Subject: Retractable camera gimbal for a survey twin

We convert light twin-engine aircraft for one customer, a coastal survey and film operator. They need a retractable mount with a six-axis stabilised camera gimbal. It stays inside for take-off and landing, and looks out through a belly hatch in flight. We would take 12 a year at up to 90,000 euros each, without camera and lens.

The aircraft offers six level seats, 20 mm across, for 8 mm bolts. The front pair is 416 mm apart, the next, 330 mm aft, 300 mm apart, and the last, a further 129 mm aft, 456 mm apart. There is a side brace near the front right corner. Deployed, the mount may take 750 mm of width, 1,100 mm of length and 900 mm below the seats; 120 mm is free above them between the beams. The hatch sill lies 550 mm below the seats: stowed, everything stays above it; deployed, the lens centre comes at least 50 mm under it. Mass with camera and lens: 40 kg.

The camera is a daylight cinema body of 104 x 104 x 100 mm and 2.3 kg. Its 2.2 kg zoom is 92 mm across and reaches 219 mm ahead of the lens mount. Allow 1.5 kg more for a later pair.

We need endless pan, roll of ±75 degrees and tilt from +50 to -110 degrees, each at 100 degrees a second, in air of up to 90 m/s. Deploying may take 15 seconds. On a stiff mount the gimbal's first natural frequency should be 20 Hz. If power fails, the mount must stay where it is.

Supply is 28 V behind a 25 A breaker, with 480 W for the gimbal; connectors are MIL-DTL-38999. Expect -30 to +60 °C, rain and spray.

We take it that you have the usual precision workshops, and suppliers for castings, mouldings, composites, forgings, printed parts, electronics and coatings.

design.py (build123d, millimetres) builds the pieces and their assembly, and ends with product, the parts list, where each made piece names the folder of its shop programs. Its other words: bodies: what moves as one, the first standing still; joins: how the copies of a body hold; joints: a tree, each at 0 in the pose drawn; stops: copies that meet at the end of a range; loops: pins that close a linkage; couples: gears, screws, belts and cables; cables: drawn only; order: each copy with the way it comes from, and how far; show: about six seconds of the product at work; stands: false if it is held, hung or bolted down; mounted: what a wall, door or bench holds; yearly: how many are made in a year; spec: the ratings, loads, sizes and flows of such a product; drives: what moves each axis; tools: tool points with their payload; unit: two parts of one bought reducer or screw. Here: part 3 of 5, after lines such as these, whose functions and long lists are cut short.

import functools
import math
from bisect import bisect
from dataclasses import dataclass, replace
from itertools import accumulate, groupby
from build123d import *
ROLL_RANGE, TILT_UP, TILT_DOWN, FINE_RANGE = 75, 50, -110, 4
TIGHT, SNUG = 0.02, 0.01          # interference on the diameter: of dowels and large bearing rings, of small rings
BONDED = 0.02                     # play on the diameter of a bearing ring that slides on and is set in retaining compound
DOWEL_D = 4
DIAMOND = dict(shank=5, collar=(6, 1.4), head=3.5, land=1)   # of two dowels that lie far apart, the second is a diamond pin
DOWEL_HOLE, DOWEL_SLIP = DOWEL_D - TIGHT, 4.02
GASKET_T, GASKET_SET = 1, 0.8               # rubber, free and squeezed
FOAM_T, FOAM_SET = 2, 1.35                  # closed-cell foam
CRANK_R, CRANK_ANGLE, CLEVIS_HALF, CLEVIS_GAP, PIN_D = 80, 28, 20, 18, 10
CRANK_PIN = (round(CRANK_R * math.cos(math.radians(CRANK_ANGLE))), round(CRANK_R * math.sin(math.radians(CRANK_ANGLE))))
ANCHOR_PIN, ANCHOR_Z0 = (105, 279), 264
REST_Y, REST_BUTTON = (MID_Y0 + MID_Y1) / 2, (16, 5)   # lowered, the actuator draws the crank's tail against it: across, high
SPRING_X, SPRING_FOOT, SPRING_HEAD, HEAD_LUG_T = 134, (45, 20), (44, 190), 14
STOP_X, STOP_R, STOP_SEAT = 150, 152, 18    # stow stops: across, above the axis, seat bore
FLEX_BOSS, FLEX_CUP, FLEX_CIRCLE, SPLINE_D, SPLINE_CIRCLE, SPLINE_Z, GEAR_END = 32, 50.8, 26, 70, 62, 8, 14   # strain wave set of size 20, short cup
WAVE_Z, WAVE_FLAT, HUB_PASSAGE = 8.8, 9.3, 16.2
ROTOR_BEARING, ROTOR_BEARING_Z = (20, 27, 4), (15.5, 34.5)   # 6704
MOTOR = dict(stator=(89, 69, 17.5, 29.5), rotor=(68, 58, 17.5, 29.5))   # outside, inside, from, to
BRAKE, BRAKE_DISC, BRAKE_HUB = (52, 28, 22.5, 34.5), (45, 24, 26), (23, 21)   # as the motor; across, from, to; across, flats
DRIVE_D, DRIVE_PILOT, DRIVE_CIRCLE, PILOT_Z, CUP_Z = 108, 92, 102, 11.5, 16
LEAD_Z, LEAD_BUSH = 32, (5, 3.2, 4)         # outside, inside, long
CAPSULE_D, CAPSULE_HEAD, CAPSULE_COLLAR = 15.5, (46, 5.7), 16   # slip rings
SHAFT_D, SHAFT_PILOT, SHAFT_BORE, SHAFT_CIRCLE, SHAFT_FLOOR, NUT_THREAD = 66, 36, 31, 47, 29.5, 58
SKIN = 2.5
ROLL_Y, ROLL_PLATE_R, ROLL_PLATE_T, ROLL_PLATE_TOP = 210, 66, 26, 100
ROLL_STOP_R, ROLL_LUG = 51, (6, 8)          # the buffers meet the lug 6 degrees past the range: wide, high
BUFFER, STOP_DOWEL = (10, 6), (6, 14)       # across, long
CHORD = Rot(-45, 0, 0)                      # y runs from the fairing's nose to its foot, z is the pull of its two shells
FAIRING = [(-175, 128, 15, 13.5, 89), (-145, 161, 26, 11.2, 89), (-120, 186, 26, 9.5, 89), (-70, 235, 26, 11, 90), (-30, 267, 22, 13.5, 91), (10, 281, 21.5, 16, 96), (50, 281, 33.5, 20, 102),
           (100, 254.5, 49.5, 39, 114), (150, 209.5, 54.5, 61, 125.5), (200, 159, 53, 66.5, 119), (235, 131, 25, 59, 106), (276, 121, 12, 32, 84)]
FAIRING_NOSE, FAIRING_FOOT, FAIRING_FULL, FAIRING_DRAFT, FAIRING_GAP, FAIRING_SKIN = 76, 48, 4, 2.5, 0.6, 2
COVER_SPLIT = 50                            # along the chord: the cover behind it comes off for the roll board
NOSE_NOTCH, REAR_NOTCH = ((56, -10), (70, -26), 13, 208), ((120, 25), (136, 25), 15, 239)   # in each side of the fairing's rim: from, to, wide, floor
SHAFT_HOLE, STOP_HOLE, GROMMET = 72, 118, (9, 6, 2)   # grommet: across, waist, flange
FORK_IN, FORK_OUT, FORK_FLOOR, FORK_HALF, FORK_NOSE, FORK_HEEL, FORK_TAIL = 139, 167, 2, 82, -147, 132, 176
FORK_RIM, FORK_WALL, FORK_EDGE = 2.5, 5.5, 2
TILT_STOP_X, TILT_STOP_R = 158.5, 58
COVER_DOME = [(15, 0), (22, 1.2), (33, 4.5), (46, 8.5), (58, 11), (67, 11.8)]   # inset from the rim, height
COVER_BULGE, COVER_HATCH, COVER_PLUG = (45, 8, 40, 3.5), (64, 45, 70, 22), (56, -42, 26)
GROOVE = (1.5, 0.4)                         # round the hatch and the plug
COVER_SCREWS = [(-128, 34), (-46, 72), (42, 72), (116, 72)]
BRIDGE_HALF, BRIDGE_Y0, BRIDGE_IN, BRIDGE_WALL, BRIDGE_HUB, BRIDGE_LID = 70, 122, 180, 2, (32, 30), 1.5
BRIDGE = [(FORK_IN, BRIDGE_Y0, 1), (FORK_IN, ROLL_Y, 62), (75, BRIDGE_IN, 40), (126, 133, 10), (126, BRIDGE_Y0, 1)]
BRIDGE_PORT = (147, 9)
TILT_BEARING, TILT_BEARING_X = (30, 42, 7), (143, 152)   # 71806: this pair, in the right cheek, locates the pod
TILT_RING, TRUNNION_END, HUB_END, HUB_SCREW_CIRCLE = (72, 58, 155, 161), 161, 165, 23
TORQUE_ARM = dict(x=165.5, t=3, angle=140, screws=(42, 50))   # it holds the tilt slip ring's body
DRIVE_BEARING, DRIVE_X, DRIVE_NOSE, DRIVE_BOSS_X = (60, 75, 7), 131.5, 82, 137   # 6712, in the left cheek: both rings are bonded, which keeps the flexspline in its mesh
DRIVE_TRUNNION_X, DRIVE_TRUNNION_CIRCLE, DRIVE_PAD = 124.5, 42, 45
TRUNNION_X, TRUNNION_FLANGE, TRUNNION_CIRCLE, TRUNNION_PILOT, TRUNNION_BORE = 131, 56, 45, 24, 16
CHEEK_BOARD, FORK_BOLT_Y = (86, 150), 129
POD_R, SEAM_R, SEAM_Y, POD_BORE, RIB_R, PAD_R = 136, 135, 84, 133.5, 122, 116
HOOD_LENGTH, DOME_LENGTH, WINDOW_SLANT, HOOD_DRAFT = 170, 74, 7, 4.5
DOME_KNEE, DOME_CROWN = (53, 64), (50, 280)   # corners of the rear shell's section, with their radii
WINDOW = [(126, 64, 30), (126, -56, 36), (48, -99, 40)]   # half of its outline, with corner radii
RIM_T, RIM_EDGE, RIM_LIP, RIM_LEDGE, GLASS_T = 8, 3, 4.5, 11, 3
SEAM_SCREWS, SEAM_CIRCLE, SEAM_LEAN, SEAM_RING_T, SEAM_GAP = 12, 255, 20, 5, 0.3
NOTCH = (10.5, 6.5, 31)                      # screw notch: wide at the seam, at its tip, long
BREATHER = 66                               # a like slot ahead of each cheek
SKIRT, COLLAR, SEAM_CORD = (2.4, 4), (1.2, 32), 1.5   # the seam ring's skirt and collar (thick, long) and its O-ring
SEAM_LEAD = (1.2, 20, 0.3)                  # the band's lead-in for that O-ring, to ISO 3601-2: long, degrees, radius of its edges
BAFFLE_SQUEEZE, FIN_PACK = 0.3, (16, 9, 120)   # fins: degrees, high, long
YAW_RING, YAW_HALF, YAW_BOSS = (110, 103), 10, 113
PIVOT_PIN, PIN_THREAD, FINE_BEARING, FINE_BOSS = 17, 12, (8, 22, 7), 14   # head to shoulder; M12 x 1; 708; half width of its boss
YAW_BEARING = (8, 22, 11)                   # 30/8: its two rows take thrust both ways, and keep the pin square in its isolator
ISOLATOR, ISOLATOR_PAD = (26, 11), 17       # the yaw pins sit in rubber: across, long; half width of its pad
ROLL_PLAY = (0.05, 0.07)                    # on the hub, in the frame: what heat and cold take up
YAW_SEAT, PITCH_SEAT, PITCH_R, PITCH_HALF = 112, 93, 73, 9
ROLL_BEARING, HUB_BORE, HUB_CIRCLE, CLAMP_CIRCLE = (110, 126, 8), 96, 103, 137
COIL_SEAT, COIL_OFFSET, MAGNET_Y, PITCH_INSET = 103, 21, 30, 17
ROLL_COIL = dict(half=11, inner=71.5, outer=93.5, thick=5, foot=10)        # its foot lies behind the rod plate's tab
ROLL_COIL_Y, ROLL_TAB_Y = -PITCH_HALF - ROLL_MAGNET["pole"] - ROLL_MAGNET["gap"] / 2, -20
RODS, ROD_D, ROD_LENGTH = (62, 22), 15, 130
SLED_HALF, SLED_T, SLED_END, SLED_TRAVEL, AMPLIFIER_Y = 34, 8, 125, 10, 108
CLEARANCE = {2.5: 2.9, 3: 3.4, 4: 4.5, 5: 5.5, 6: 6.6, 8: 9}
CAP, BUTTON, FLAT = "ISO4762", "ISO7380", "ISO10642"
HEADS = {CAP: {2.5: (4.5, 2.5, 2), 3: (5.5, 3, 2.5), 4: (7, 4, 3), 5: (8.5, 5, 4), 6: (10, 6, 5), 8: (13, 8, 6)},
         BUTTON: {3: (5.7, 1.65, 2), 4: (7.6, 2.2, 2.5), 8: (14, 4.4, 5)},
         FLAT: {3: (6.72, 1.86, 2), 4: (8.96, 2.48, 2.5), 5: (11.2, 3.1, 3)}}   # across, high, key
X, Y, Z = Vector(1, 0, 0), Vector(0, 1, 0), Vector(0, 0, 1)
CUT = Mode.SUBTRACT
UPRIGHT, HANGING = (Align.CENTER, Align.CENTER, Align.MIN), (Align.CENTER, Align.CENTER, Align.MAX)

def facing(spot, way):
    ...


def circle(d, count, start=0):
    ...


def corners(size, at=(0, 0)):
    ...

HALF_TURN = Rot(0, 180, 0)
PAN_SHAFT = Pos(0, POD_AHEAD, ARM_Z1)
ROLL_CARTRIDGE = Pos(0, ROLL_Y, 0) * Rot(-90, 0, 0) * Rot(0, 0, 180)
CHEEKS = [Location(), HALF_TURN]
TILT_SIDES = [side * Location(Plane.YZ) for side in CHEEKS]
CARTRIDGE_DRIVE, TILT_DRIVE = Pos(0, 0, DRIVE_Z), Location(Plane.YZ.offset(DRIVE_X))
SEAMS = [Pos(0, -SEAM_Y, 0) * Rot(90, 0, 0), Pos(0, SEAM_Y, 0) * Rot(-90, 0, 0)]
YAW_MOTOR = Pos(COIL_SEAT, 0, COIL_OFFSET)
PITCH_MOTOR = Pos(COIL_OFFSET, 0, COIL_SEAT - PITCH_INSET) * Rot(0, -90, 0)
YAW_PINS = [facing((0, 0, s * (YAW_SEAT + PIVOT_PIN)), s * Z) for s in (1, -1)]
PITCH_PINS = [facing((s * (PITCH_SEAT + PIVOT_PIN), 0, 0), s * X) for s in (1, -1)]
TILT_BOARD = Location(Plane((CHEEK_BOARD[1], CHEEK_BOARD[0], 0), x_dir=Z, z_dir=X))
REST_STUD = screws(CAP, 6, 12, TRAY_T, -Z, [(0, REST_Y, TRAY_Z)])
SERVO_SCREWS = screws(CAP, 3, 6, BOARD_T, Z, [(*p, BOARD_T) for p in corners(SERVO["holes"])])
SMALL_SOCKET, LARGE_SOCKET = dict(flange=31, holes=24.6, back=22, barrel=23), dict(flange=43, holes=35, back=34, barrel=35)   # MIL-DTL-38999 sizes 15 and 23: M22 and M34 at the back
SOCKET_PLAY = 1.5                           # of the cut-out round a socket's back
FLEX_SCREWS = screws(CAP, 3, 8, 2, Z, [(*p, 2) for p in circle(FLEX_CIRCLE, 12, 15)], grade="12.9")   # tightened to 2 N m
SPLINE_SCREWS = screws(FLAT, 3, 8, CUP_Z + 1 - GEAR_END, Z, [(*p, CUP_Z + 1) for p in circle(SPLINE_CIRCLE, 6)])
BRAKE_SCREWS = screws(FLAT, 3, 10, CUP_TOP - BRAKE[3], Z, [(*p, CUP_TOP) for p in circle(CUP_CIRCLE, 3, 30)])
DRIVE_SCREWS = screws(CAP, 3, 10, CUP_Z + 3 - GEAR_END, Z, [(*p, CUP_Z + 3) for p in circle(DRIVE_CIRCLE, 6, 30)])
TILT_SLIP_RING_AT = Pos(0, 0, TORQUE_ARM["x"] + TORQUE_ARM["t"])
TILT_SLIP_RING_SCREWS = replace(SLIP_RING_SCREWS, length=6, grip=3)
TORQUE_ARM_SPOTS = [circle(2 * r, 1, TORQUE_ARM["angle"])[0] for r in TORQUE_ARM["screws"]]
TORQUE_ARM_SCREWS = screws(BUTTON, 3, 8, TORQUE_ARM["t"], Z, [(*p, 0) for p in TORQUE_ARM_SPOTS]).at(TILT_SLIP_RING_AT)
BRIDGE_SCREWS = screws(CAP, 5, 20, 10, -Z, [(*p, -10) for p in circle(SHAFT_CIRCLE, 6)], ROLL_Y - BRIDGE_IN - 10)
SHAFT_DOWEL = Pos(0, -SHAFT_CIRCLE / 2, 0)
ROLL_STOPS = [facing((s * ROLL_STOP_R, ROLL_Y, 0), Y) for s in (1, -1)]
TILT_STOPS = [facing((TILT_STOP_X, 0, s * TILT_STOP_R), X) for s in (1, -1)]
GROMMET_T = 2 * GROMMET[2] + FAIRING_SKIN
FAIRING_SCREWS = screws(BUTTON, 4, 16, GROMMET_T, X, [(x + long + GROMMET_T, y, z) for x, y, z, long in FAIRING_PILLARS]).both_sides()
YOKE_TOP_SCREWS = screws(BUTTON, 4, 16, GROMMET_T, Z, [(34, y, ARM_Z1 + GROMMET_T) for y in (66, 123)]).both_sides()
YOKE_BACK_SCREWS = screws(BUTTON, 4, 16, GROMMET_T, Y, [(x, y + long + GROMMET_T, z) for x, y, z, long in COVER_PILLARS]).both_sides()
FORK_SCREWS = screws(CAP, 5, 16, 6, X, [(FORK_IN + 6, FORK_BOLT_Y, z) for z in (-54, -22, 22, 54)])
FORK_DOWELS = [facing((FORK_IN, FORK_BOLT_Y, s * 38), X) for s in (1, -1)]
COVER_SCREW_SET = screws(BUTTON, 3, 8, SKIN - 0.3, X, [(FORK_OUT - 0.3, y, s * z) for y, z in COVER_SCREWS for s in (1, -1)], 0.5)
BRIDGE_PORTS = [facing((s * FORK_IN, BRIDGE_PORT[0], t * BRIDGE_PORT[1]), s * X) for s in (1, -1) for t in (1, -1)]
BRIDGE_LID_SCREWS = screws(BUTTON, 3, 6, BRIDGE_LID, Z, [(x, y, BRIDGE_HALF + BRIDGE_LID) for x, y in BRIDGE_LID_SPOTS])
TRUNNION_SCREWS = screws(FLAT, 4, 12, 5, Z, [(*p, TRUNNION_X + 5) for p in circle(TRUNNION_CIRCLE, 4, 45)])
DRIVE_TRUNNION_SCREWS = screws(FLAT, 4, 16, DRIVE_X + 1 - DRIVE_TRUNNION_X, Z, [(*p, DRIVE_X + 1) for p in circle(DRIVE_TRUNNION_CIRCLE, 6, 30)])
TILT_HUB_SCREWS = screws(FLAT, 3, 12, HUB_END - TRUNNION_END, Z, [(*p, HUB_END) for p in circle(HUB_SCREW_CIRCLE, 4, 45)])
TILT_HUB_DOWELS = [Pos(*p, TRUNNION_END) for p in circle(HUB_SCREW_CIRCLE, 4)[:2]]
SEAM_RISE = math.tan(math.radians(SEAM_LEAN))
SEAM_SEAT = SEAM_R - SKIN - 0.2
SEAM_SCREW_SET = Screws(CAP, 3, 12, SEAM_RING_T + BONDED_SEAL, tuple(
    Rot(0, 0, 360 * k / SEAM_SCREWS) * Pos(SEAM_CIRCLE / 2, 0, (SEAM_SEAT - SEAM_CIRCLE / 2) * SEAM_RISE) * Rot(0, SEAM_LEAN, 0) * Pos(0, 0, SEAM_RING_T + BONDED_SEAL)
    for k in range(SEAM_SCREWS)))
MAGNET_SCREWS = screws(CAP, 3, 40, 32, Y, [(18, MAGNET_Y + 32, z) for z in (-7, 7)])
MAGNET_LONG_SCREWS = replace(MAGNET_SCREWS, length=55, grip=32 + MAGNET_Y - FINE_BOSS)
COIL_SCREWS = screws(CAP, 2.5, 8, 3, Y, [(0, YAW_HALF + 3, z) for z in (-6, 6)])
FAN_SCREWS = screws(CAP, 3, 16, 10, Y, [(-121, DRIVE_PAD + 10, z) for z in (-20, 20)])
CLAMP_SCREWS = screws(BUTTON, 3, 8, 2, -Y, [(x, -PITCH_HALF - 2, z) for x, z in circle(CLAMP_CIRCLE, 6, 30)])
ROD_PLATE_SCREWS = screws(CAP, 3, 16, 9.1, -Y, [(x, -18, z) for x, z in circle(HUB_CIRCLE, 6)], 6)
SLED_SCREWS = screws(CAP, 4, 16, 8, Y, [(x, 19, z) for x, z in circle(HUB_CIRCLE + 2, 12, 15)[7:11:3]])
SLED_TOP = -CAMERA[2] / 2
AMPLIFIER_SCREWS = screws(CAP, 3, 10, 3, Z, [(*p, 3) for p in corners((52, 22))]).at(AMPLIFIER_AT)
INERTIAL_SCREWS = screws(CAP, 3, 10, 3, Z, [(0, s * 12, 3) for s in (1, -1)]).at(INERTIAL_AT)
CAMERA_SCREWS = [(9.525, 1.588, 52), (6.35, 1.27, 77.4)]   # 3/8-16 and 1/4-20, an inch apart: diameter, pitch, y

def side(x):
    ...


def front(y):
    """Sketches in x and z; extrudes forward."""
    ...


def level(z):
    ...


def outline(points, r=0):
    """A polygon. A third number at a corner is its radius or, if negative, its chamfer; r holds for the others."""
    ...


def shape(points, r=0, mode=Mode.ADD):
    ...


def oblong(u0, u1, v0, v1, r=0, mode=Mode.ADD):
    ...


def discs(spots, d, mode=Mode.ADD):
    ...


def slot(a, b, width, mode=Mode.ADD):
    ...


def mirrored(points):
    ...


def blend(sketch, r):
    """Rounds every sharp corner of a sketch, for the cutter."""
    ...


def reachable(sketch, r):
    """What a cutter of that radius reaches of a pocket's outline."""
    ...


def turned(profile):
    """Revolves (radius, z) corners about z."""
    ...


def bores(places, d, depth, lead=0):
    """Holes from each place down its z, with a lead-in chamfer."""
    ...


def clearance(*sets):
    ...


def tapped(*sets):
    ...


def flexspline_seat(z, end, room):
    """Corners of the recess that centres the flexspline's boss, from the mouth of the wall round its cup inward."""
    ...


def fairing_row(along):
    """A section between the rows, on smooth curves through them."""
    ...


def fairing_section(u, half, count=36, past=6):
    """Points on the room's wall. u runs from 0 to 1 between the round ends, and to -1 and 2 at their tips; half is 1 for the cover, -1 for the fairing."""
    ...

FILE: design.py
@functools.cache
def fairing_body(half, wall):
    """The room of one shell or, with the wall, the room and its skin as one solid; both reach past the parting."""
    wires, ends = [], (0.88, 0.8, 0.71, 0.6, 0.48, 0.36, 0.24, 0.12)
    stations = [-e for e in ends] + [k / 36 for k in range(37)] + [1 + e for e in ends[-2::-1]]
    for u in stations:
        before, here, after = (fairing_section(u + du, half) for du in (-0.002, 0, 0.002))
        across = [here[min(k + 1, len(here) - 1)] - here[max(k - 1, 0)] for k in range(len(here))]
        outward = [(b - a).cross(c).normalized() * half for a, b, c in zip(before, after, across)]
        if u in (stations[0], stations[-1]):   # a mitre with the flat tip
            tip = (here[len(here) // 2] - here[0]).cross(here[-1] - here[0]).normalized()
            tip *= math.copysign(1, u * tip.Y)
            outward = [(n + tip) / (1 + n.dot(tip)) for n in outward]
        points = [p + n * wall for p, n in zip(here, outward)]
        wires.append(Wire([Edge.make_spline(points, parameters=list(range(len(points)))), Edge.make_line(points[-1], points[0])]))
    return Solid.make_loft(wires)


def parting_line(half, x, past=10):
    start, end = FAIRING[0][0] - past, FAIRING[-1][0] + past
    return Edge.make_spline([Vector(x, along, fairing_row(along)[0] + half * FAIRING_GAP / 2) for along in (start + (end - start) * k / 40 for k in range(41))])


def beyond_parting(half, wide=300, past=10):
    """All that lies on the other shell's side."""
    line = parting_line(half, -wide / 2, past)
    floor = half * (min(half * row[1] for row in FAIRING) - 40)
    feet = [line @ 1, *(Vector(p.X, p.Y, floor) for p in (line @ 1, line @ 0)), line @ 0]
    return Solid.extrude(Face(Wire([line, *(Edge.make_line(a, b) for a, b in zip(feet, feet[1:]))])), X * wide)


def yoke_shell(half, *sets, start=-300, end=400, shaft=None):
    with BuildPart() as part:
        add(CHORD * fairing_body(half, FAIRING_SKIN).cut(beyond_parting(half)).cut(fairing_body(half, 0)))
        add(CHORD * Solid.make_box(400, end - start, 400, Plane((-200, start, 0))), mode=Mode.INTERSECT)
        if shaft:
            bores(*shaft, 12)
        bores([place for s in sets for place in s.places], GROMMET[1], GROMMET_T + 2)
    return part.part


def rim_notches(notch):
    a, b, wide, _ = notch
    with BuildSketch() as pair:
        for s in (1, -1):
            slot((s * a[0], a[1]), (s * b[0], b[1]), wide)
    return pair.sketch


def make_yoke_fairing():
    with BuildPart() as part:
        add(yoke_shell(-1, FAIRING_SCREWS, shaft=([facing((0, ROLL_Y - 1, 0), -Y)], STOP_HOLE)))
        extrude(level(NOSE_NOTCH[3]) * rim_notches(NOSE_NOTCH), amount=30, dir=Z, mode=CUT)
        extrude(front(REAR_NOTCH[3]) * rim_notches(REAR_NOTCH), amount=30, dir=Y, mode=CUT)
    return part.part


def make_yoke_cap():
    return yoke_shell(1, YOKE_TOP_SCREWS, end=COVER_SPLIT - FAIRING_GAP / 2, shaft=([PAN_SHAFT * Pos(0, 0, 8)], SHAFT_HOLE))


def make_yoke_cover():
    return yoke_shell(1, YOKE_BACK_SCREWS, start=COVER_SPLIT + FAIRING_GAP / 2)


# ================================================================ fork
def bridge_outline():
    return BRIDGE[:2] + mirrored(BRIDGE[:2]) + mirrored(BRIDGE[2:]) + BRIDGE[2:]


def make_fork_bridge():
    w, (hub_x, hub_z) = BRIDGE_WALL, BRIDGE_HUB
    wing = [(75, BRIDGE_IN + w, 40), (122.5, 139.5, 6.5), (FORK_IN - w, 139.5, 6.5), (FORK_IN - w, ROLL_Y - w, 62 - w)]
    boss = [(47, BRIDGE_IN + w, 6.5), (51, 189.5, 4), (59, 189.5, 4), (63, BRIDGE_IN + w, 6.5)]
    with BuildPart() as part:
        with BuildSketch(level(-BRIDGE_HALF)):
            shape(bridge_outline())
        extrude(amount=2 * BRIDGE_HALF)
        for s in (1, -1):
            with BuildSketch(level(s * BRIDGE_HALF)):
                half = boss + [(78, BRIDGE_IN + w, 20)] + wing[1:]
                shape(half + mirrored(half))
            extrude(amount=s * (hub_z - BRIDGE_HALF), mode=CUT)
            with BuildSketch(level(s * hub_z)):
                deep = [(hub_x, BRIDGE_IN + w, 6.5)] + half + [(hub_x, ROLL_Y - w, 6.5)]
                shape(deep)
                shape(mirrored(deep))
            extrude(amount=s * (6 - hub_z), mode=CUT)
            with BuildSketch(level(s * 6)):
                outer = [(ROLL_STOP_R + 12, BRIDGE_IN + w, 6.5)] + half[4:] + [(ROLL_STOP_R + 12, ROLL_Y - w, 6.5)]
                shape(outer)
                shape(mirrored(outer))
            extrude(amount=-s * 5, mode=CUT)
        bores([ROLL_CARTRIDGE], SHAFT_PILOT, 3.5, 0.5)
        bores([ROLL_CARTRIDGE], 24, 28)
        bores([ROLL_CARTRIDGE * SHAFT_DOWEL], DOWEL_SLIP, 7)
        bores([Pos(0, 194, hub_z)], 10.5, 2 * hub_z)
        bores(ROLL_STOPS, STOP_DOWEL[0] - TIGHT, STOP_DOWEL[1] - BUFFER[1] + 2)
        bores(BRIDGE_PORTS, 10.5, 8)
        bores([side * place for side in CHEEKS for place in FORK_DOWELS], DOWEL_HOLE, 7)
        clearance(BRIDGE_SCREWS.at(ROLL_CARTRIDGE))
        tapped(FORK_SCREWS.at(*CHEEKS), BRIDGE_LID_SCREWS.at(*CHEEKS))
    return part.part


def make_bridge_lid():
    with BuildPart() as part:
        with BuildSketch(level(BRIDGE_HALF)):
            shape(bridge_outline())
        extrude(amount=BRIDGE_LID)
        clearance(BRIDGE_LID_SCREWS)
    return part.part


def cheek_outline(inset):
    half, heel = FORK_HALF - inset, max(16 - inset, 9)
    slant = math.atan2(FORK_TAIL - FORK_HEEL, FORK_HALF)
    tail = FORK_TAIL - inset / math.cos(slant)
    upper = [(tail - half * math.tan(slant), half, heel), (FORK_NOSE + inset, half, half)]
    return [(tail, 0, 150 * half / FORK_HALF * (1 - inset / 200))] + upper + [(y, -z, r) for y, z, r in upper[::-1]]


def cheek():
    """What both cheeks share: the tray, the cover's seat and the joint with the bridge."""
    floor, ledge, spots = FORK_IN + FORK_FLOOR, FORK_OUT - SKIN, [(y, s * z) for y, z in COVER_SCREWS for s in (1, -1)]
    with BuildPart() as part:
        with BuildSketch(side(FORK_IN)):
            shape(cheek_outline(0))
        extrude(amount=FORK_OUT - FORK_IN)
        fillet(part.faces().sort_by(Axis.X)[-1].edges(), FORK_EDGE)
        with BuildSketch(side(FORK_OUT)):
            shape(cheek_outline(FORK_RIM))
        extrude(amount=-SKIN, mode=CUT)
        with BuildSketch(side(ledge)):   # the cover sits on the screw pads, its gasket round them
            shape(cheek_outline(FORK_RIM))
            discs(spots, 6, CUT)
        extrude(amount=-FOAM_SET, mode=CUT)
        with BuildSketch(side(ledge)) as room:
            shape(cheek_outline(FORK_WALL))
            discs(spots, 9, CUT)
            for y, z in spots:
                slot((y, z), (y - 8 * (y < -100), z * 1.1), 9, CUT)
            reachable(room, 3.2)
        extrude(amount=FORK_IN + 6 - ledge, mode=CUT)
        with BuildSketch(side(floor)) as deep:
            add(room.sketch_local)
            oblong(120, FORK_TAIL, -FORK_HALF, FORK_HALF, mode=CUT)
            reachable(deep, 3.3)
        extrude(amount=6, mode=CUT)
        bores([facing((FORK_IN, BRIDGE_PORT[0], s * BRIDGE_PORT[1]), -X) for s in (1, -1)], 10.5, 6)
        bores([place * HALF_TURN for place in FORK_DOWELS], DOWEL_SLIP, 7)
        clearance(FORK_SCREWS)
        tapped(COVER_SCREW_SET)
    return part.part


def make_fork_cheek():
    floor, seat, (inner, outer), wide = FORK_IN + FORK_FLOOR, TILT_BEARING[1] - SNUG, TILT_BEARING_X, TILT_BEARING[2]
    with BuildPart() as part:
        add(cheek())
        with BuildSketch(side(floor)) as bosses:   # the stop buffers' bosses are tied to the bearing's
            Circle(TILT_BEARING[1] / 2 + 4)
            oblong(-2.5, 2.5, -TILT_STOP_R, TILT_STOP_R)
            discs([(0, s * TILT_STOP_R) for s in (1, -1)], 13)
            blend(bosses, 3.2)
        extrude(amount=TILT_RING[2] - 1 - floor)
        with BuildSketch(side(floor)):
            discs([(0, s * TILT_STOP_R) for s in (1, -1)], 13)
        extrude(amount=TILT_STOP_X - floor)
        with BuildSketch(side(floor)):
            slot(*TORQUE_ARM_SPOTS, 7)
        extrude(amount=TORQUE_ARM["x"] - floor)
        with BuildSketch(side(floor)):
            Circle(TILT_BEARING[1] / 2 + 4)
        extrude(amount=outer + wide - floor)
        bores(TILT_STOPS, STOP_DOWEL[0] - TIGHT, STOP_DOWEL[1] - BUFFER[1] + 2)
        bores([facing((FORK_IN, 0, 0), -X)], seat, inner + wide - FORK_IN, 0.5)
        bores([facing((outer + wide, 0, 0), X)], seat, wide, 0.5)
        bores([facing((outer, 0, 0), X)], TILT_BEARING[1] - 3, wide)
        tapped(TORQUE_ARM_SCREWS.at(TILT_SIDES[0]))
    return part.part


def make_drive_cheek():
    floor, mouth, board_posts = FORK_IN + FORK_FLOOR, DRIVE_X + GEAR_END, SERVO_SCREWS.at(TILT_BOARD)
    with BuildPart() as part:
        add(cheek())
        with BuildSketch(side(DRIVE_BOSS_X)):
            Circle(DRIVE_D / 2 + 1)
        extrude(amount=mouth - DRIVE_BOSS_X)
        with BuildSketch(side(DRIVE_BOSS_X)):   # the nose reaches into the pod's band
            Circle(DRIVE_NOSE / 2)
        extrude(amount=DRIVE_X - DRIVE_BOSS_X)
        with BuildSketch(side(floor)):
            discs([(p.position.Y, p.position.Z) for p in board_posts.places], 7)
        extrude(amount=CHEEK_BOARD[1] - floor)
        bores([facing((mouth, 0, 0), X)], DRIVE_PILOT, GEAR_END - PILOT_Z + 0.5, 0.5)
        bores([facing((mouth, 0, 0), X)], DRIVE_BEARING[1] - 3, GEAR_END)
        bores([facing((DRIVE_X, 0, 0), -X)], DRIVE_BEARING[1] + BONDED, DRIVE_BEARING[2], 0.5)
        tapped(DRIVE_SCREWS.at(TILT_DRIVE), board_posts)
    return part.part


@functools.cache
def cover_dome(lift):
    """The dome of the cheek cover, standing that far above the cover's underside."""
    foot = FORK_OUT - SKIN + lift
    dome = Solid.make_loft([side(foot + high) * outline(cheek_outline(inset)).outer_wire() for inset, high in COVER_DOME])
    y, z, r, rise = COVER_BULGE
    centre = FORK_OUT + COVER_DOME[-1][1] + rise - r
    bulge = Solid.make_sphere(r - SKIN + lift, Plane((centre, y, z), z_dir=X), angle1=50)
    return dome.fuse(bulge)


def cover_grooves():
    """Centre lines of the hatch and the blanking plug."""
    y, z, long, high = COVER_HATCH
    return [outline([(y - long / 2, z - high / 2), (y + long / 2, z - high / 2), (y + long / 2, z + high / 2), (y - long / 2, z + high / 2)], 6).outer_wire(),
            Wire.make_circle(COVER_PLUG[2] / 2, Plane(COVER_PLUG[:2]))]


def make_cheek_cover():
    with BuildPart() as part:
        with BuildSketch(side(FORK_OUT - SKIN)):
            shape(cheek_outline(FORK_RIM + 0.3))
        extrude(amount=SKIN)
        add(cover_dome(SKIN))
        add(cover_dome(0), mode=CUT)
        for line in cover_grooves():
            band = Face(line.offset_2d(GROOVE[0] / 2)) - Face(line.offset_2d(-GROOVE[0] / 2))
            add(Solid.extrude(side(FORK_OUT) * band.faces()[0], X * 20).cut(cover_dome(SKIN - GROOVE[1])), mode=CUT)
        clearance(COVER_SCREW_SET)
    return part.part


def make_cheek_gasket():
    spots = [(y, s * z) for y, z in COVER_SCREWS for s in (1, -1)]
    with BuildPart() as part:
        with BuildSketch(side(FORK_OUT - SKIN - FOAM_SET)):
            shape(cheek_outline(FORK_RIM + 0.3))
            shape(cheek_outline(FORK_WALL + 0.3), mode=CUT)
            discs(spots, 12)
            discs(spots, 6.4, CUT)
        extrude(amount=FOAM_T)
    return part.part


def make_trunnion():
    journal, pilot, end = (TILT_BEARING[0] + SNUG) / 2, TRUNNION_PILOT / 2 - 0.02, TRUNNION_END
    with BuildPart() as part:
        turned([(TRUNNION_BORE / 2, TRUNNION_X - 4, -1), (pilot, TRUNNION_X - 4, -0.5), (pilot, TRUNNION_X), (TRUNNION_FLANGE / 2 - 0.2, TRUNNION_X), (TRUNNION_FLANGE / 2 - 0.2, TRUNNION_X + 5),
                (17, TRUNNION_X + 5), (17, TILT_BEARING_X[0], -0.3), (journal, TILT_BEARING_X[0]), (journal, end, -0.5), (TRUNNION_BORE / 2, end, -0.5)])
        bores(TILT_HUB_DOWELS, 3 - TIGHT, 7)
        clearance(TRUNNION_SCREWS)
        tapped(TILT_HUB_SCREWS)
    return part.part


def make_tilt_spacer():
    """Between the inner rings. It is faced 0.01 under the cheek's shoulder as measured: that, not the hub's screws, sets the preload."""
    with BuildPart() as part:
        with BuildSketch(level(TILT_BEARING_X[0] + TILT_BEARING[2])):
            Circle(17)
            Circle(TILT_BEARING[0] / 2 + 0.04, mode=CUT)
        extrude(amount=TILT_BEARING_X[1] - TILT_BEARING_X[0] - TILT_BEARING[2])
    return part.part

def make_drive_trunnion():
    journal, pilot, end, bore = (DRIVE_BEARING[0] - BONDED) / 2, DRIVE_BEARING[0] / 2 - 0.02, DRIVE_X + DRIVE_BEARING[2], ROTOR_BEARING[0] / 2 - 0.5
    with BuildPart() as part:
        turned([(bore, DRIVE_TRUNNION_X), (pilot, DRIVE_TRUNNION_X, -0.5), (pilot, DRIVE_X - 1.2), (journal + 2, DRIVE_X - 1.2), (journal + 2, DRIVE_X), (journal, DRIVE_X), (journal, end, -0.5),
                *flexspline_seat(DRIVE_X, end, 1.2), (bore, DRIVE_X)])
        clearance(DRIVE_TRUNNION_SCREWS)
        tapped(FLEX_SCREWS.at(Pos(0, 0, DRIVE_X)))
    return part.part


def make_torque_arm():
    with BuildPart() as part:
        with BuildSketch(level(TORQUE_ARM["x"])) as arm:
            Circle(CAPSULE_HEAD[0] / 2)
            slot((0, 0), TORQUE_ARM_SPOTS[-1], 10)
            blend(arm, 5)
            Circle(CAPSULE_D / 2 + 0.5, mode=CUT)
        extrude(amount=TORQUE_ARM["t"])
        clearance(TORQUE_ARM_SCREWS)
        tapped(TILT_SLIP_RING_SCREWS.at(TILT_SLIP_RING_AT))
    return part.part


def make_encoder_hub():
    """It clamps the tilt bearings' inner rings, carries the encoder ring, and its lever meets the stop buffers at both ends of the range."""
    _, bore, start, end = TILT_RING
    face, rim, half = TILT_BEARING_X[1] + TILT_BEARING[2], bore / 2 - 0.02, BUFFER[0] / 2
    with BuildPart() as part:
        turned([(0, face), (16.8, face), (16.8, face + 1.6), (26, face + 1.6), (26, start), (rim, start), (rim, end), (0, end)])
        with BuildSketch(level(end)) as lever:
            Circle(31)
            with Locations(Rot(0, 0, (TILT_UP + TILT_DOWN) / 2)):
                shape([(0, -20), (TILT_STOP_R - 9, -half, 10), (TILT_STOP_R + 3, -half, 1), (TILT_STOP_R + 3, half, 1), (TILT_STOP_R - 9, half, 10), (0, 20)])
            blend(lever, 3.2)
        extrude(amount=HUB_END - end)
        bores([facing((0, 0, face), -Z)], TILT_BEARING[0] + 0.04, TRUNNION_END + 0.2 - face)
        bores([Pos(0, 0, HUB_END)], TRUNNION_BORE + 1, HUB_END - face)
        bores([place * HALF_TURN for place in TILT_HUB_DOWELS], 3 + TIGHT, HUB_END - face)
        clearance(TILT_HUB_SCREWS)
    return part.part


# ================================================================ pod
def band_room(pads, notch=False):
    """The band's inside, seen along the optical axis: twelve screw ribs and, in the middle, the pads named."""
    with BuildSketch() as room:
        Circle(POD_BORE)
        for k in range(SEAM_SCREWS):
            half = pads.get(k * 360 // SEAM_SCREWS)
            with Locations(Rot(0, 0, 360 * k / SEAM_SCREWS)):
                if half:
                    oblong(PAD_R, POD_R, -half, half, 3, CUT)
                else:
                    oblong(RIB_R, POD_R + 5, -3.5, 3.5, 3, CUT)
        reachable(room, 8.3)
    return room.sketch


def band_blank():
    rise = (SEAM_SEAT - RIB_R) * SEAM_RISE
    with BuildPart() as part:
        with BuildSketch(Plane.XY):
            with BuildLine():
                ThreePointArc((SEAM_R, -SEAM_Y), (POD_R, 0), (SEAM_R, SEAM_Y))
                Polyline((SEAM_R, SEAM_Y), (SEAM_SEAT, SEAM_Y), (RIB_R, SEAM_Y + rise), (PAD_R - 1, SEAM_Y + rise),
                         (PAD_R - 1, -SEAM_Y - rise), (RIB_R, -SEAM_Y - rise), (SEAM_SEAT, -SEAM_Y), (SEAM_R, -SEAM_Y))
            make_face()
        revolve(axis=Axis.Y)
    return part.part


def seam_lead():
    """Corners of what the lead-in takes off the band's mouth, as radius and height above the seam."""
    long, angle, r = SEAM_LEAD
    mouth = POD_BORE + long * math.tan(math.radians(angle))
    return [(POD_BORE, -long, r), (mouth, 0, r), (SEAM_R, 0)]


def make_pod_band():
    with BuildPart() as part:
        add(band_blank())
        for s in (1, -1):
            extrude(front(s * DRIVE_PAD) * band_room({}), amount=SEAM_Y, dir=s * Y, mode=CUT)
            extrude(front(s * MAGNET_Y) * band_room({180: 34}), amount=DRIVE_PAD - MAGNET_Y, dir=s * Y, mode=CUT)
            extrude(front(s * ISOLATOR_PAD) * band_room({0: 34, 180: 34}), amount=MAGNET_Y - ISOLATOR_PAD, dir=s * Y, mode=CUT)
        extrude(front(-ISOLATOR_PAD) * band_room({0: 34, 180: 34, 90: ISOLATOR_PAD, 270: ISOLATOR_PAD}), amount=2 * ISOLATOR_PAD, dir=Y, mode=CUT)
        for seam in SEAMS:
            inner, floor = POD_BORE - SKIRT[0] - 0.3, -SKIRT[1] - 0.3
            groove = [(inner, floor), (POD_BORE, floor), *seam_lead(), (SEAM_R, SKIRT[1]), (inner, SKIRT[1])]
            revolve(seam * (Plane.XZ * outline(groove)), Axis.Y, mode=CUT)
        with BuildSketch(front(MAGNET_Y)):   # cable way from the near trunnion
            oblong(PAD_R - 12, RIB_R - 1, -8.5, 8.5, 8.3)
        extrude(amount=2 * MAGNET_Y, mode=CUT)
        right, left = (place * Pos(0, 0, POD_R + 1) for place in TILT_SIDES)
        bores([right], TRUNNION_FLANGE, POD_R + 1 - TRUNNION_X)
        bores([TILT_SIDES[0] * Pos(0, 0, TRUNNION_X)], TRUNNION_PILOT, TRUNNION_X - PAD_R + 1, 0.5)
        bores([left], DRIVE_NOSE + 2, POD_R + 2.5 - DRIVE_X)
        bores([TILT_SIDES[1] * Pos(0, 0, DRIVE_X - 1.5)], DRIVE_BEARING[0], DRIVE_X - 1.5 - DRIVE_TRUNNION_X, 0.5)
        bores([pin * Pos(0, 0, 10) for pin in YAW_PINS], ISOLATOR[0], 10 + ISOLATOR[1])
        bores(YAW_PINS, ISOLATOR[0] - 4, PIVOT_PIN)
        tapped(TRUNNION_SCREWS.at(TILT_SIDES[0]), DRIVE_TRUNNION_SCREWS.at(TILT_SIDES[1]), SEAM_SCREW_SET.at(*SEAMS), MAGNET_SCREWS.at(YAW_MOTOR), FAN_SCREWS)
    return part.part


def make_seam_ring():
    rim, thick, inner = SEAM_SEAT - 0.15, SEAM_RING_T / math.cos(math.radians(SEAM_LEAN)), (SEAM_SEAT - RIB_R) * SEAM_RISE
    with BuildPart() as part:
        skirt, groove, (wall, long) = POD_BORE - 0.1, POD_BORE - 0.8 * SEAM_CORD, SKIRT
        turned([(rim, 0), (rim, thick + 0.15 * SEAM_RISE), (RIB_R + COLLAR[0], thick + inner - COLLAR[0] * SEAM_RISE), (RIB_R + COLLAR[0], COLLAR[1]), (RIB_R, COLLAR[1]),
                (RIB_R, inner), (skirt - wall, (SEAM_SEAT - skirt + wall) * SEAM_RISE), (skirt - wall, -long),
                (skirt, -long, -0.3), (skirt, 1 - long), (groove, 1 - long), (groove, -1), (skirt, -1), (skirt, 0)])
        clearance(SEAM_SCREW_SET)
    return part.part


def window_outline(inset):
    face = outline(WINDOW + mirrored(WINDOW))
    return Face(face.outer_wire().offset_2d(-inset)) if inset else face


@functools.cache
def window_reach(angle):
    way = Vector(math.cos(angle), math.sin(angle))
    return max(Vector(p).dot(way) for edge in window_outline(0).edges() for p in edge.find_intersection_points(Axis((0, 0, 0), way)))


def hood_plane(t):
    return Pos(0, 0, HOOD_LENGTH * t) * Rot(WINDOW_SLANT * t * abs(t), 0, 0)


def hood_point(t, angle):
    """The hood's skin, round at the seam (t = 0) and six-sided at the window (t = 1), in the plane of its section."""
    near = window_reach(angle)
    waist = 0.58 - 2 * (math.cos(angle) * max(math.sin(angle), 0)) ** 2   # its shoulders stay full
    ball = waist * (1 - t) ** 3 * (1 + 3 * t) + (1 - waist) * (1 - abs(t) ** 2.3)
    r = near + HOOD_DRAFT * (1 - t) + (SEAM_R - near - HOOD_DRAFT) * (ball if t > 0 else 1)
    return Vector(r * math.cos(angle), r * math.sin(angle))


@functools.cache
def hood_body(wall, past=0):
    count, wires = 72, []
    for t in [(-past + (HOOD_LENGTH + 2 * past) * k / 12) / HOOD_LENGTH for k in range(13)]:
        points = []
        for k in range(count):
            angle = 2 * math.pi * (k / count - 0.25)
            along = hood_point(t, angle + 0.01) - hood_point(t, angle - 0.01)
            out = along.cross(Z).normalized()
            slope = (hood_point(t + 0.01, angle) - hood_point(t - 0.01, angle)).dot(out) / (0.02 * HOOD_LENGTH)
            points.append(hood_point(t, angle) - out * (wall * math.hypot(1, slope)))
        wires.append(hood_plane(t) * Wire([Edge.make_spline(points, periodic=True, parameters=list(range(count + 1)))]))
    return Solid.make_loft(wires)


def notch_outline():
    """A screw notch, seen from outside: across, and from the seam."""
    wide, narrow, long = NOTCH
    return [(-wide / 2, -3), (wide / 2, -3), (narrow / 2, long, 2), (-narrow / 2, long, 2)]


def breather():
    return outline([(u, v + BREATHER, 2.2) for u, v, *_ in notch_outline()])


def notches(face, count):
    notch = Solid.extrude(Plane.YZ.offset(RIB_R - 6) * face, X * 24)
    add([notch.rotate(Axis.Z, 360 * k / count) for k in range(count)], mode=CUT)


def make_front_hood():
    with BuildPart() as part:
        add(hood_body(0))
        add(hood_body(SKIN, 2), mode=CUT)
        notches(outline(notch_outline()), SEAM_SCREWS)
        notches(breather(), 2)
    return part.part


def dome_section(wall, past=0):
    """Half the section of the rear shell's skin, or of the room inside that wall."""
    lean, (knee, knee_r), (crown, crown_r) = HOOD_DRAFT / HOOD_LENGTH, DOME_KNEE, DOME_CROWN
    return Rot(0, 0, 180 / SEAM_SCREWS) * Plane.XZ.location * outline(
        [(0, -past), (SEAM_R - wall + past * lean, -past), (SEAM_R - knee * lean - 0.98 * wall, knee - 0.78 * wall, knee_r - wall),
         (crown - 0.12 * wall, DOME_LENGTH - wall, crown_r - wall), (0, DOME_LENGTH - wall)])


def make_rear_shell():
    with BuildPart() as part:
        revolve(dome_section(0), Axis.Z)
        revolve(dome_section(SKIN, 2), Axis.Z, mode=CUT)
        notches(outline(notch_outline()), SEAM_SCREWS)
    return part.part


def baffle(room):
    """It closes the gutter behind the screw notches, between the seam ring's collar and the shell: cut oversize, and bonded to both."""
    z = COLLAR[1] - SEAM_GAP
    edge = (room & Face.make_rect(300, 300, level(z + GASKET_T))).faces()[0].outer_wire()
    with BuildPart() as part:
        extrude(Face(Wire([Edge.make_spline([edge.position_at(k / 48) for k in range(48)], periodic=True)])), amount=GASKET_T, dir=-Z)
        bores([Pos(0, 0, z + 2)], 2 * RIB_R - 4, 3)
    return part.part


def make_hood_baffle():
    return baffle(hood_body(SKIN - BAFFLE_SQUEEZE, 2))


def make_shell_baffle():
    return baffle(Solid.revolve(dome_section(SKIN - BAFFLE_SQUEEZE), 360, Axis.Z))


def make_window_rim():
    with BuildPart() as part:
        extrude(window_outline(0), amount=RIM_T, dir=Z)
        fillet(part.faces().sort_by(Axis.Z)[-1].edges(), RIM_EDGE)
        extrude(window_outline(SKIN + 0.7), amount=4, dir=-Z)
        extrude(Pos(0, 0, RIM_T) * window_outline(RIM_LIP), amount=GLASS_T + GASKET_T, dir=-Z, mode=CUT)
        extrude(window_outline(RIM_LEDGE), amount=RIM_T, both=True, mode=CUT)
        extrude(window_outline(SKIN + 2.7), amount=4, dir=-Z, mode=CUT)
    return part.part


def make_window_gasket():
    with BuildPart() as part:
        extrude(window_outline(RIM_LIP + 0.3), amount=GASKET_T, dir=Z)
        extrude(window_outline(RIM_LEDGE), amount=GASKET_T, dir=Z, mode=CUT)
    return part.part


# ================================================================ inner stage
def make_yaw_ring():
    outer, inner = YAW_RING
    with BuildPart() as part:
        with BuildSketch(front(YAW_HALF)) as ring:
            Circle(outer)
            oblong(-YAW_BOSS, YAW_BOSS, -32, 32)
            oblong(-34, 34, -YAW_SEAT, YAW_SEAT)
            with BuildSketch(mode=Mode.PRIVATE) as room:
                Circle(inner)
                oblong(-PITCH_SEAT - 3, PITCH_SEAT + 3, -99, 99, mode=Mode.INTERSECT)
                blend(room, 8)
            blend(ring, 3.2)
            add(room.sketch, mode=CUT)
        extrude(amount=2 * YAW_HALF)
        with BuildSketch(front(FINE_BOSS)):   # bosses of the yaw bearings
            oblong(-16, 33, 0, YAW_SEAT)
            oblong(-16, 16, -YAW_SEAT, 0)
            add(ring.sketch_local, mode=Mode.INTERSECT)
        extrude(amount=2 * FINE_BOSS)
        for s in (1, -1):
            bores([facing((0, 0, s * YAW_SEAT), s * Z)], YAW_BEARING[1] + BONDED, YAW_BEARING[2], 0.3)
            bores([facing((0, 0, s * YAW_SEAT), s * Z)], YAW_BEARING[1] - 3, 14)
        bores([pin * Pos(0, 0, 3) for pin in PITCH_PINS], PIN_THREAD + 4, 3)
        bores(PITCH_PINS, PIN_THREAD, PIVOT_PIN)
        tapped(COIL_SCREWS.at(YAW_MOTOR), MAGNET_LONG_SCREWS.at(PITCH_MOTOR))
    return part.part


def make_pitch_frame():
    with BuildPart() as part:
        with BuildSketch(front(YAW_HALF)) as ring:
            Circle(PITCH_R)
            oblong(-PITCH_SEAT, PITCH_SEAT, -FINE_BOSS, FINE_BOSS)
            oblong(COIL_OFFSET - 11, COIL_OFFSET + 11, 0, 91)
            oblong(-16, 16, -94, 0)
            blend(ring, 3.2)
        extrude(amount=YAW_HALF + PITCH_HALF)
        with BuildSketch(front(FINE_BOSS)):   # bosses of the pitch bearings
            for s in (1, -1):
                oblong(s * (PITCH_SEAT - 10), s * PITCH_SEAT, -FINE_BOSS, FINE_BOSS)
            add(ring.sketch_local, mode=Mode.INTERSECT)
        extrude(amount=2 * FINE_BOSS)
        bores([facing((0, -PITCH_HALF, 0), -Y)], ROLL_BEARING[1] + ROLL_PLAY[1], ROLL_BEARING[2] - 0.03, 0.5)   # the clamp ring nips the bearing
        bores([facing((0, YAW_HALF, 0), Y)], ROLL_BEARING[1] - 4, 20)
        bores([facing((0, YAW_HALF, 0), Y)], 2 * PITCH_R - 6, 7)
        for s in (1, -1):
            bores([facing((s * PITCH_SEAT, 0, 0), s * X)], FINE_BEARING[1] - SNUG, FINE_BEARING[2], 0.3)
            bores([facing((s * PITCH_SEAT, 0, 0), s * X)], FINE_BEARING[1] - 4, FINE_BEARING[2] + 1)
            bores([facing((s * PITCH_SEAT, 0, 0), s * X)], FINE_BEARING[0] + 5, YAW_BEARING[2] + 1)   # room for the pin's end
        tapped(CLAMP_SCREWS, COIL_SCREWS.at(PITCH_MOTOR))
    return part.part


def make_pivot_pin():
    """Its journal slides into the bearing as it is screwed home, wet with medium retaining compound. Its shoulder is faced to the gap as measured, for a light preload."""
    journal, r = (FINE_BEARING[0] - BONDED) / 2, PIN_THREAD / 2
    with BuildPart() as part:
        turned([(0, 3), (r + 1.5, 3, -0.3), (r + 1.5, 0), (r - 0.7, 0), (r - 0.7, -2), (r, -2), (r, -10.3), (r - 0.7, -11), (r - 0.7, -PIVOT_PIN), (journal, -PIVOT_PIN),
                (journal, -PIVOT_PIN - YAW_BEARING[2], -0.4), (0, -PIVOT_PIN - YAW_BEARING[2])])
        with BuildSketch(level(3)):
            Rectangle(2 * PIN_THREAD, 1.6)
        extrude(amount=-1.5, mode=CUT)
    return part.part


def make_bearing_clamp_ring():
    with BuildPart() as part:
        with BuildSketch(front(-PITCH_HALF)):
            Circle(PITCH_R)
            Circle(ROLL_BEARING[1] / 2 - 2, mode=CUT)
        extrude(amount=2)
        clearance(CLAMP_SCREWS)
    return part.part


def make_roll_hub():
    """Its z is the payload's y."""
    journal, shoulder = (ROLL_BEARING[0] - ROLL_PLAY[0]) / 2, ROLL_BEARING[2] - PITCH_HALF
    with BuildPart() as part:
        turned([(HUB_BORE / 2, 0.1 - PITCH_HALF, -0.3), (journal, 0.1 - PITCH_HALF, -0.5), (journal, shoulder), (57, shoulder), (57, 11, -0.3), (HUB_BORE / 2, 11, -0.3)])
        tapped(ROD_PLATE_SCREWS.at(Rot(90, 0, 0)), SLED_SCREWS.at(Rot(90, 0, 0)))
    return part.part


def make_rod_plate():
    rods = [(s * RODS[0], RODS[1]) for s in (1, -1)]
    with BuildPart() as part:
        for y, thick in ((-15, 5), (ROLL_TAB_Y, 4)):
            with BuildSketch(front(y)) as plate:
                Circle(57)
                discs(rods, ROD_D + 8)
                if y < -15:   # the tab for the roll coil
                    oblong(-16, 16, -ROLL_COIL["inner"], -50)
                blend(plate, 3.2)
            extrude(amount=thick)
        with BuildSketch(front(-PITCH_HALF)):
            Circle(57)
        extrude(amount=6)
        bores([facing((0, -24, 0), -Y)], HUB_BORE - 2, 16)
        bores([facing((x, -24, z), -Y) for x, z in rods], ROD_D, 9, 0.5)
        clearance(ROD_PLATE_SCREWS)
    return part.part


def make_camera_sled():
    with BuildPart() as part:
        with BuildSketch(level(SLED_TOP)):
            half = [(44, 11), (44, 19), (SLED_HALF, 19, 3.2), (SLED_HALF, SLED_END, 6)]
            shape(half + mirrored(half))
            for d, _, y in CAMERA_SCREWS:   # slots, to slide the camera into balance
                slot((0, y - SLED_TRAVEL), (0, y + SLED_TRAVEL), d + 0.6, CUT)
        extrude(amount=-SLED_T)
        with BuildSketch(front(19)):
            oblong(-44, 44, SLED_TOP - SLED_T, -30)
            Circle(HUB_BORE / 2 - 1, mode=CUT)
        extrude(amount=8)
        clearance(SLED_SCREWS)
        tapped(AMPLIFIER_SCREWS, INERTIAL_SCREWS)
    return part.part


# ================================================================ bought parts
def tube(outside, inside, z0, z1):
    with BuildPart() as part:
        with BuildSketch(level(z0)):
            Circle(outside / 2)
            if inside:
                Circle(inside / 2, mode=CUT)
        extrude(amount=z1 - z0)
    return part.part


def diamond_pin():
    """A round shank below z = 0, a collar that the mating piece traps, and a g6 head that bears on two lands only and gives way along x."""
    r, land, (across, thick), shank, head = DOWEL_D / 2, DIAMOND["land"] / 2, DIAMOND["collar"], DIAMOND["shank"], DIAMOND["head"]
    with BuildPart() as part:
        turned([(0, -shank), (r, -shank, -0.4), (r, 0), (across / 2, 0), (across / 2, thick, -0.3), (r - 0.004, thick), (r - 0.004, thick + head, -0.5), (0, thick + head)])
        with BuildSketch(level(thick)):
            Circle(DOWEL_D)
            half = [(land, r + 1), (land, r - 0.1), (r - land, 0), (land, 0.1 - r), (land, -r - 1)]
            shape(half + mirrored(half), mode=CUT)
        extrude(amount=head, mode=CUT)
    return part.part


def block(x0, x1, y0, y1, z0, z1, r=0):
    with BuildPart() as part:
        with BuildSketch(level(z0)):
            oblong(x0, x1, y0, y1, r)
        extrude(amount=z1 - z0)
    return part.part


def hexagon(flats, z0, z1, mode=Mode.ADD):
    extrude(level(z0) * outline(circle(flats / math.cos(math.pi / 6), 6)), amount=z1 - z0, mode=mode)


def screw(kind, d, length):
    across, high, key = HEADS[kind][d]
    head = {CAP: [(0, high), (across / 2, high, -d / 12), (across / 2, 0), (d / 2, 0)],
            BUTTON: [(0, high), (across * 0.22, high), (across * 0.44, high * 0.5), (across / 2, high * 0.15), (across / 2, 0), (d / 2, 0)],
            FLAT: [(0, 0), (across / 2, 0), (d / 2, -high)]}[kind]
    with BuildPart() as part:
        turned(head + [(d / 2, -length, -d / 10), (0, -length)])
        hexagon(key, head[0][1] - 0.6 * high, head[0][1], CUT)
    return part.part


def inner_ring(bore, outside, wide):
    land = (bore + 0.32 * (outside - bore)) / 2
    with BuildPart() as part:
        turned([(bore / 2, 0, -0.3), (land, 0), (land, wide), (bore / 2, wide, -0.3)])
    return part.part


def outer_ring(bore, outside, wide):
    seal, land = (bore + 0.32 * (outside - bore)) / 2 + 0.04, (outside - 0.32 * (outside - bore)) / 2
    with BuildPart() as part:
        turned([(seal, 0.3), (land, 0.3), (land, 0), (outside / 2, 0, -0.3), (outside / 2, wide, -0.3), (land, wide), (land, wide - 0.3), (seal, wide - 0.3)])
    return part.part


def lip_seal(bore, outside, wide):
    with BuildPart() as part:
        turned([(bore / 2, wide - 1), (outside / 2 - 2, 1), (outside / 2 - 2, wide), (outside / 2, wide), (outside / 2, 0), (outside / 2 - 3, 0), (bore / 2, wide - 2)])
    return part.part


def standoff(d, length, stud, flats):
    with BuildPart() as part:
        hexagon(flats, 0, length)
        Cylinder(d / 2, stud, align=HANGING)
        bores([Pos(0, 0, length)], d, 3 * d)
    return part.part


def grommet():
    across, waist, flange = GROMMET
    with BuildPart() as part:
        turned([(2.1, 0), (across / 2, 0, -0.6), (across / 2, 0.8 - flange), (waist / 2, -flange), (waist / 2, -flange - FAIRING_SKIN),
                (across / 2, -flange - FAIRING_SKIN - 0.8), (across / 2, -GROMMET_T, -0.6), (2.1, -GROMMET_T)])
    return part.part


def e_clip():
    with BuildPart() as part:
        with BuildSketch():
            Circle(8)
            Circle(4, mode=CUT)
            oblong(0, 9, -3.4, 3.4, mode=CUT)
        extrude(amount=1)
    return part.part


ACTUATOR_LENGTH, SPRING_LENGTH = math.dist(ANCHOR_PIN, CRANK_PIN), math.dist(SPRING_FOOT, SPRING_HEAD)


def eye(z, r, bore, wide):
    extrude(side(-wide / 2) * Pos(0, z) * Face(Wire.make_circle(r)), amount=wide)
    bores([facing((wide / 2, 0, z), X)], bore, wide)


def actuator_body():
    with BuildPart() as part:
        add(block(-28, 28, -29, 29, -78, -22, 8))
        add(block(0.2 - CLEVIS_GAP / 2, CLEVIS_GAP / 2 - 0.2, -12, 12, -22, 0))
        add(tube(38, 0, -220, -78))
        with Locations(facing((-28, 0, -50), -X)):
            Cylinder(28, 120, align=UPRIGHT)
            Cylinder(24, 148, align=UPRIGHT)
            Cylinder(7, 158, align=UPRIGHT)
        eye(0, 12, PIN_D, CLEVIS_GAP - 0.4)
        bores([Pos(0, 0, -78)], 16.1, 145)
    return part.part


def actuator_rod():
    with BuildPart() as part:
        add(tube(16, 0, -ACTUATOR_LENGTH, -79))
        eye(-ACTUATOR_LENGTH, 13, PIN_D, CLEVIS_GAP - 0.4)
    return part.part


def gas_spring_tube():
    with BuildPart() as part:
        add(tube(19, 0, 16, 141))
        add(tube(8, 0, 0, 16))
        eye(0, 7.5, 8.1, 9.6)
        bores([Pos(0, 0, 141)], 8.04, 122)
    return part.part


def gas_spring_rod():
    with BuildPart() as part:
        add(tube(8, 0, SPRING_LENGTH - 132, SPRING_LENGTH))
        eye(SPRING_LENGTH, 7.5, 8.1, 9.6)
    return part.part


def shoulder_screw():
    with BuildPart() as part:
        turned([(0, 15.5), (6.5, 15.5, -0.4), (6.5, 10), (3.99, 10), (3.99, 0), (3, 0), (3, -11, -0.5), (0, -11)])
        hexagon(4, 12.2, 15.5, CUT)
    return part.part


def isolator_seat():
    with BuildPart() as part:
        turned([(5, 3), (11, 3), (11, 0), (STOP_SEAT / 2, 0), (STOP_SEAT / 2, -14, -0.5), (3.6, -14), (3.6, -9)])
    return part.part


def rest_button():
    across, high = REST_BUTTON
    with BuildPart() as part:
        turned([(0, high), (across / 2 - 1, high, -0.5), (across / 2 - 1, 0), (3, 0), (3, -REST_STUD.length, -0.5), (0, -REST_STUD.length)])
        hexagon(across + 1, 0, high - 1)
    return part.part


def socket(size):
    r = size["barrel"] / 2
    with BuildPart() as part:
        with BuildSketch():
            RectangleRounded(size["flange"], size["flange"], 3)
            discs(corners((size["holes"],) * 2), CLEARANCE[3], CUT)
        extrude(amount=2.5)
        turned([(0, -12), (size["back"] / 2, -12), (size["back"] / 2, 1), (r - 1, 1), (r - 1, 8), (r, 8), (r, 22, -1), (r - 2, 22), (r - 2, 12), (0, 12)])
        add(block(-1.5, 1.5, r - 3.5, r - 1.5, 12, 20))
    return part.part


def socket_gasket(size):
    with BuildPart() as part:
        with BuildSketch():
            RectangleRounded(size["flange"], size["flange"], 3)
            discs(corners((size["holes"],) * 2), CLEARANCE[3], CUT)
            Circle((size["back"] + SOCKET_PLAY) / 2, mode=CUT)
        extrude(amount=GASKET_T)
    return part.part


def nut(d, flats, high):
    with BuildPart() as part:
        hexagon(flats, 0, high)
        bores([Pos(0, 0, high)], d, high)
    return part.part


def clinch_nut():
    with BuildPart() as part:
        turned([(1.5, -0.9), (2.1, -0.9), (2.1, 0), (3.15, 0), (3.15, 1.5), (1.5, 1.5)])
    return part.part


def cable_clamp():
    """The cable runs along its x."""
    with BuildPart() as part:
        with BuildSketch(side(-6)):
            oblong(-5, 12, 0, 1.6)
            discs([(12, 6)], 12)
            discs([(12, 6)], 8.2, CUT)
        extrude(amount=12)
        bores([Pos(0, 0, 1.6)], CLEARANCE[4], 1.6)
    return part.part


def plug():
    with BuildPart() as part:
        turned([(0, 22), (SMALL_SOCKET["barrel"] / 2, 22), (SMALL_SOCKET["barrel"] / 2, 9), (14.5, 9), (14.5, 30, -1), (9, 30), (7, 46), (0, 46)])
    return part.part


def fitting(thread, deep, flats, barrel, long, bore=0):
    """A vent or gland that screws into a wall."""
    with BuildPart() as part:
        turned([(0, -deep), (thread / 2, -deep), (thread / 2, 0), (barrel / 2, 0), (barrel / 2, long, -barrel / 8), (0, long)])
        hexagon(flats, 0, min(long - 2, 5))
        if bore:
            bores([Pos(0, 0, long)], bore, long + deep)
    return part.part


def module(holes, high):
    with BuildPart() as part:
        with BuildSketch():
            RectangleRounded(holes[0] + 8, holes[1] + 8, 3)
            discs(corners(holes), CLEARANCE[3], CUT)
        extrude(amount=3)
        add(block(4 - holes[0] / 2, holes[0] / 2 - 4, -holes[1] / 2 - 4, holes[1] / 2 + 4, 3, high))
    return part.part


def flexspline():
    r, bore = FLEX_CUP / 2, ROTOR_BEARING[0] / 2
    with BuildPart() as part:
        turned([(bore, 0), (FLEX_BOSS / 2, 0), (FLEX_BOSS / 2, 1.6), (r, 1.6), (r, GEAR_END), (r - 0.5, GEAR_END), (r - 0.5, 2), (bore, 2)])
        clearance(FLEX_SCREWS)
    return part.part


def circular_spline():
    with BuildPart() as part:
        add(tube(SPLINE_D, FLEX_CUP + 0.2, SPLINE_Z, GEAR_END))
        bores(SPLINE_SCREWS.places, SPLINE_SCREWS.d, GEAR_END)
    return part.part


def wave_generator():
    bore = ROTOR_BEARING[0] / 2
    with BuildPart() as part:
        add(tube(FLEX_CUP - 1.2, 2 * bore, WAVE_Z, GEAR_END))
        add(tube(BRAKE_HUB[0], 2 * bore, GEAR_END, ROTOR_BEARING_Z[0]))
        add(block(WAVE_FLAT + 0.02, bore + 1, -bore, bore, WAVE_Z, GEAR_END))
    return part.part


def stator():
    outside, inside, start, end = MOTOR["stator"]
    with BuildPart() as part:
        add(tube(outside - 0.06, inside, start, end))
        add(block(inside / 2 + 2, outside / 2 - 2.6, -4, 4, end, LEAD_Z + 2))   # the Hall sensors' board, where the lead leaves
    return part.part


def brake_body():
    (outside, inside, start, end), (disc, z0, z1) = BRAKE, BRAKE_DISC
    with BuildPart() as part:
        add(tube(outside, inside, start, end))
        add(tube(disc + 1, 0, z0 - 0.1, z1 + 0.1), mode=CUT)
        bores(BRAKE_SCREWS.places, BRAKE_SCREWS.d, BRAKE_SCREWS.length + 1.5)
    return part.part


def brake_disc():
    (across, start, end), (hub, flats) = BRAKE_DISC, BRAKE_HUB
    with BuildPart() as part:
        with BuildSketch(level(start)):
            Circle(across / 2)
            with BuildSketch(mode=CUT):
                Circle(hub / 2 + 0.04)
                Rectangle(flats + 0.08, across, mode=Mode.INTERSECT)
        extrude(amount=end - start)
    return part.part
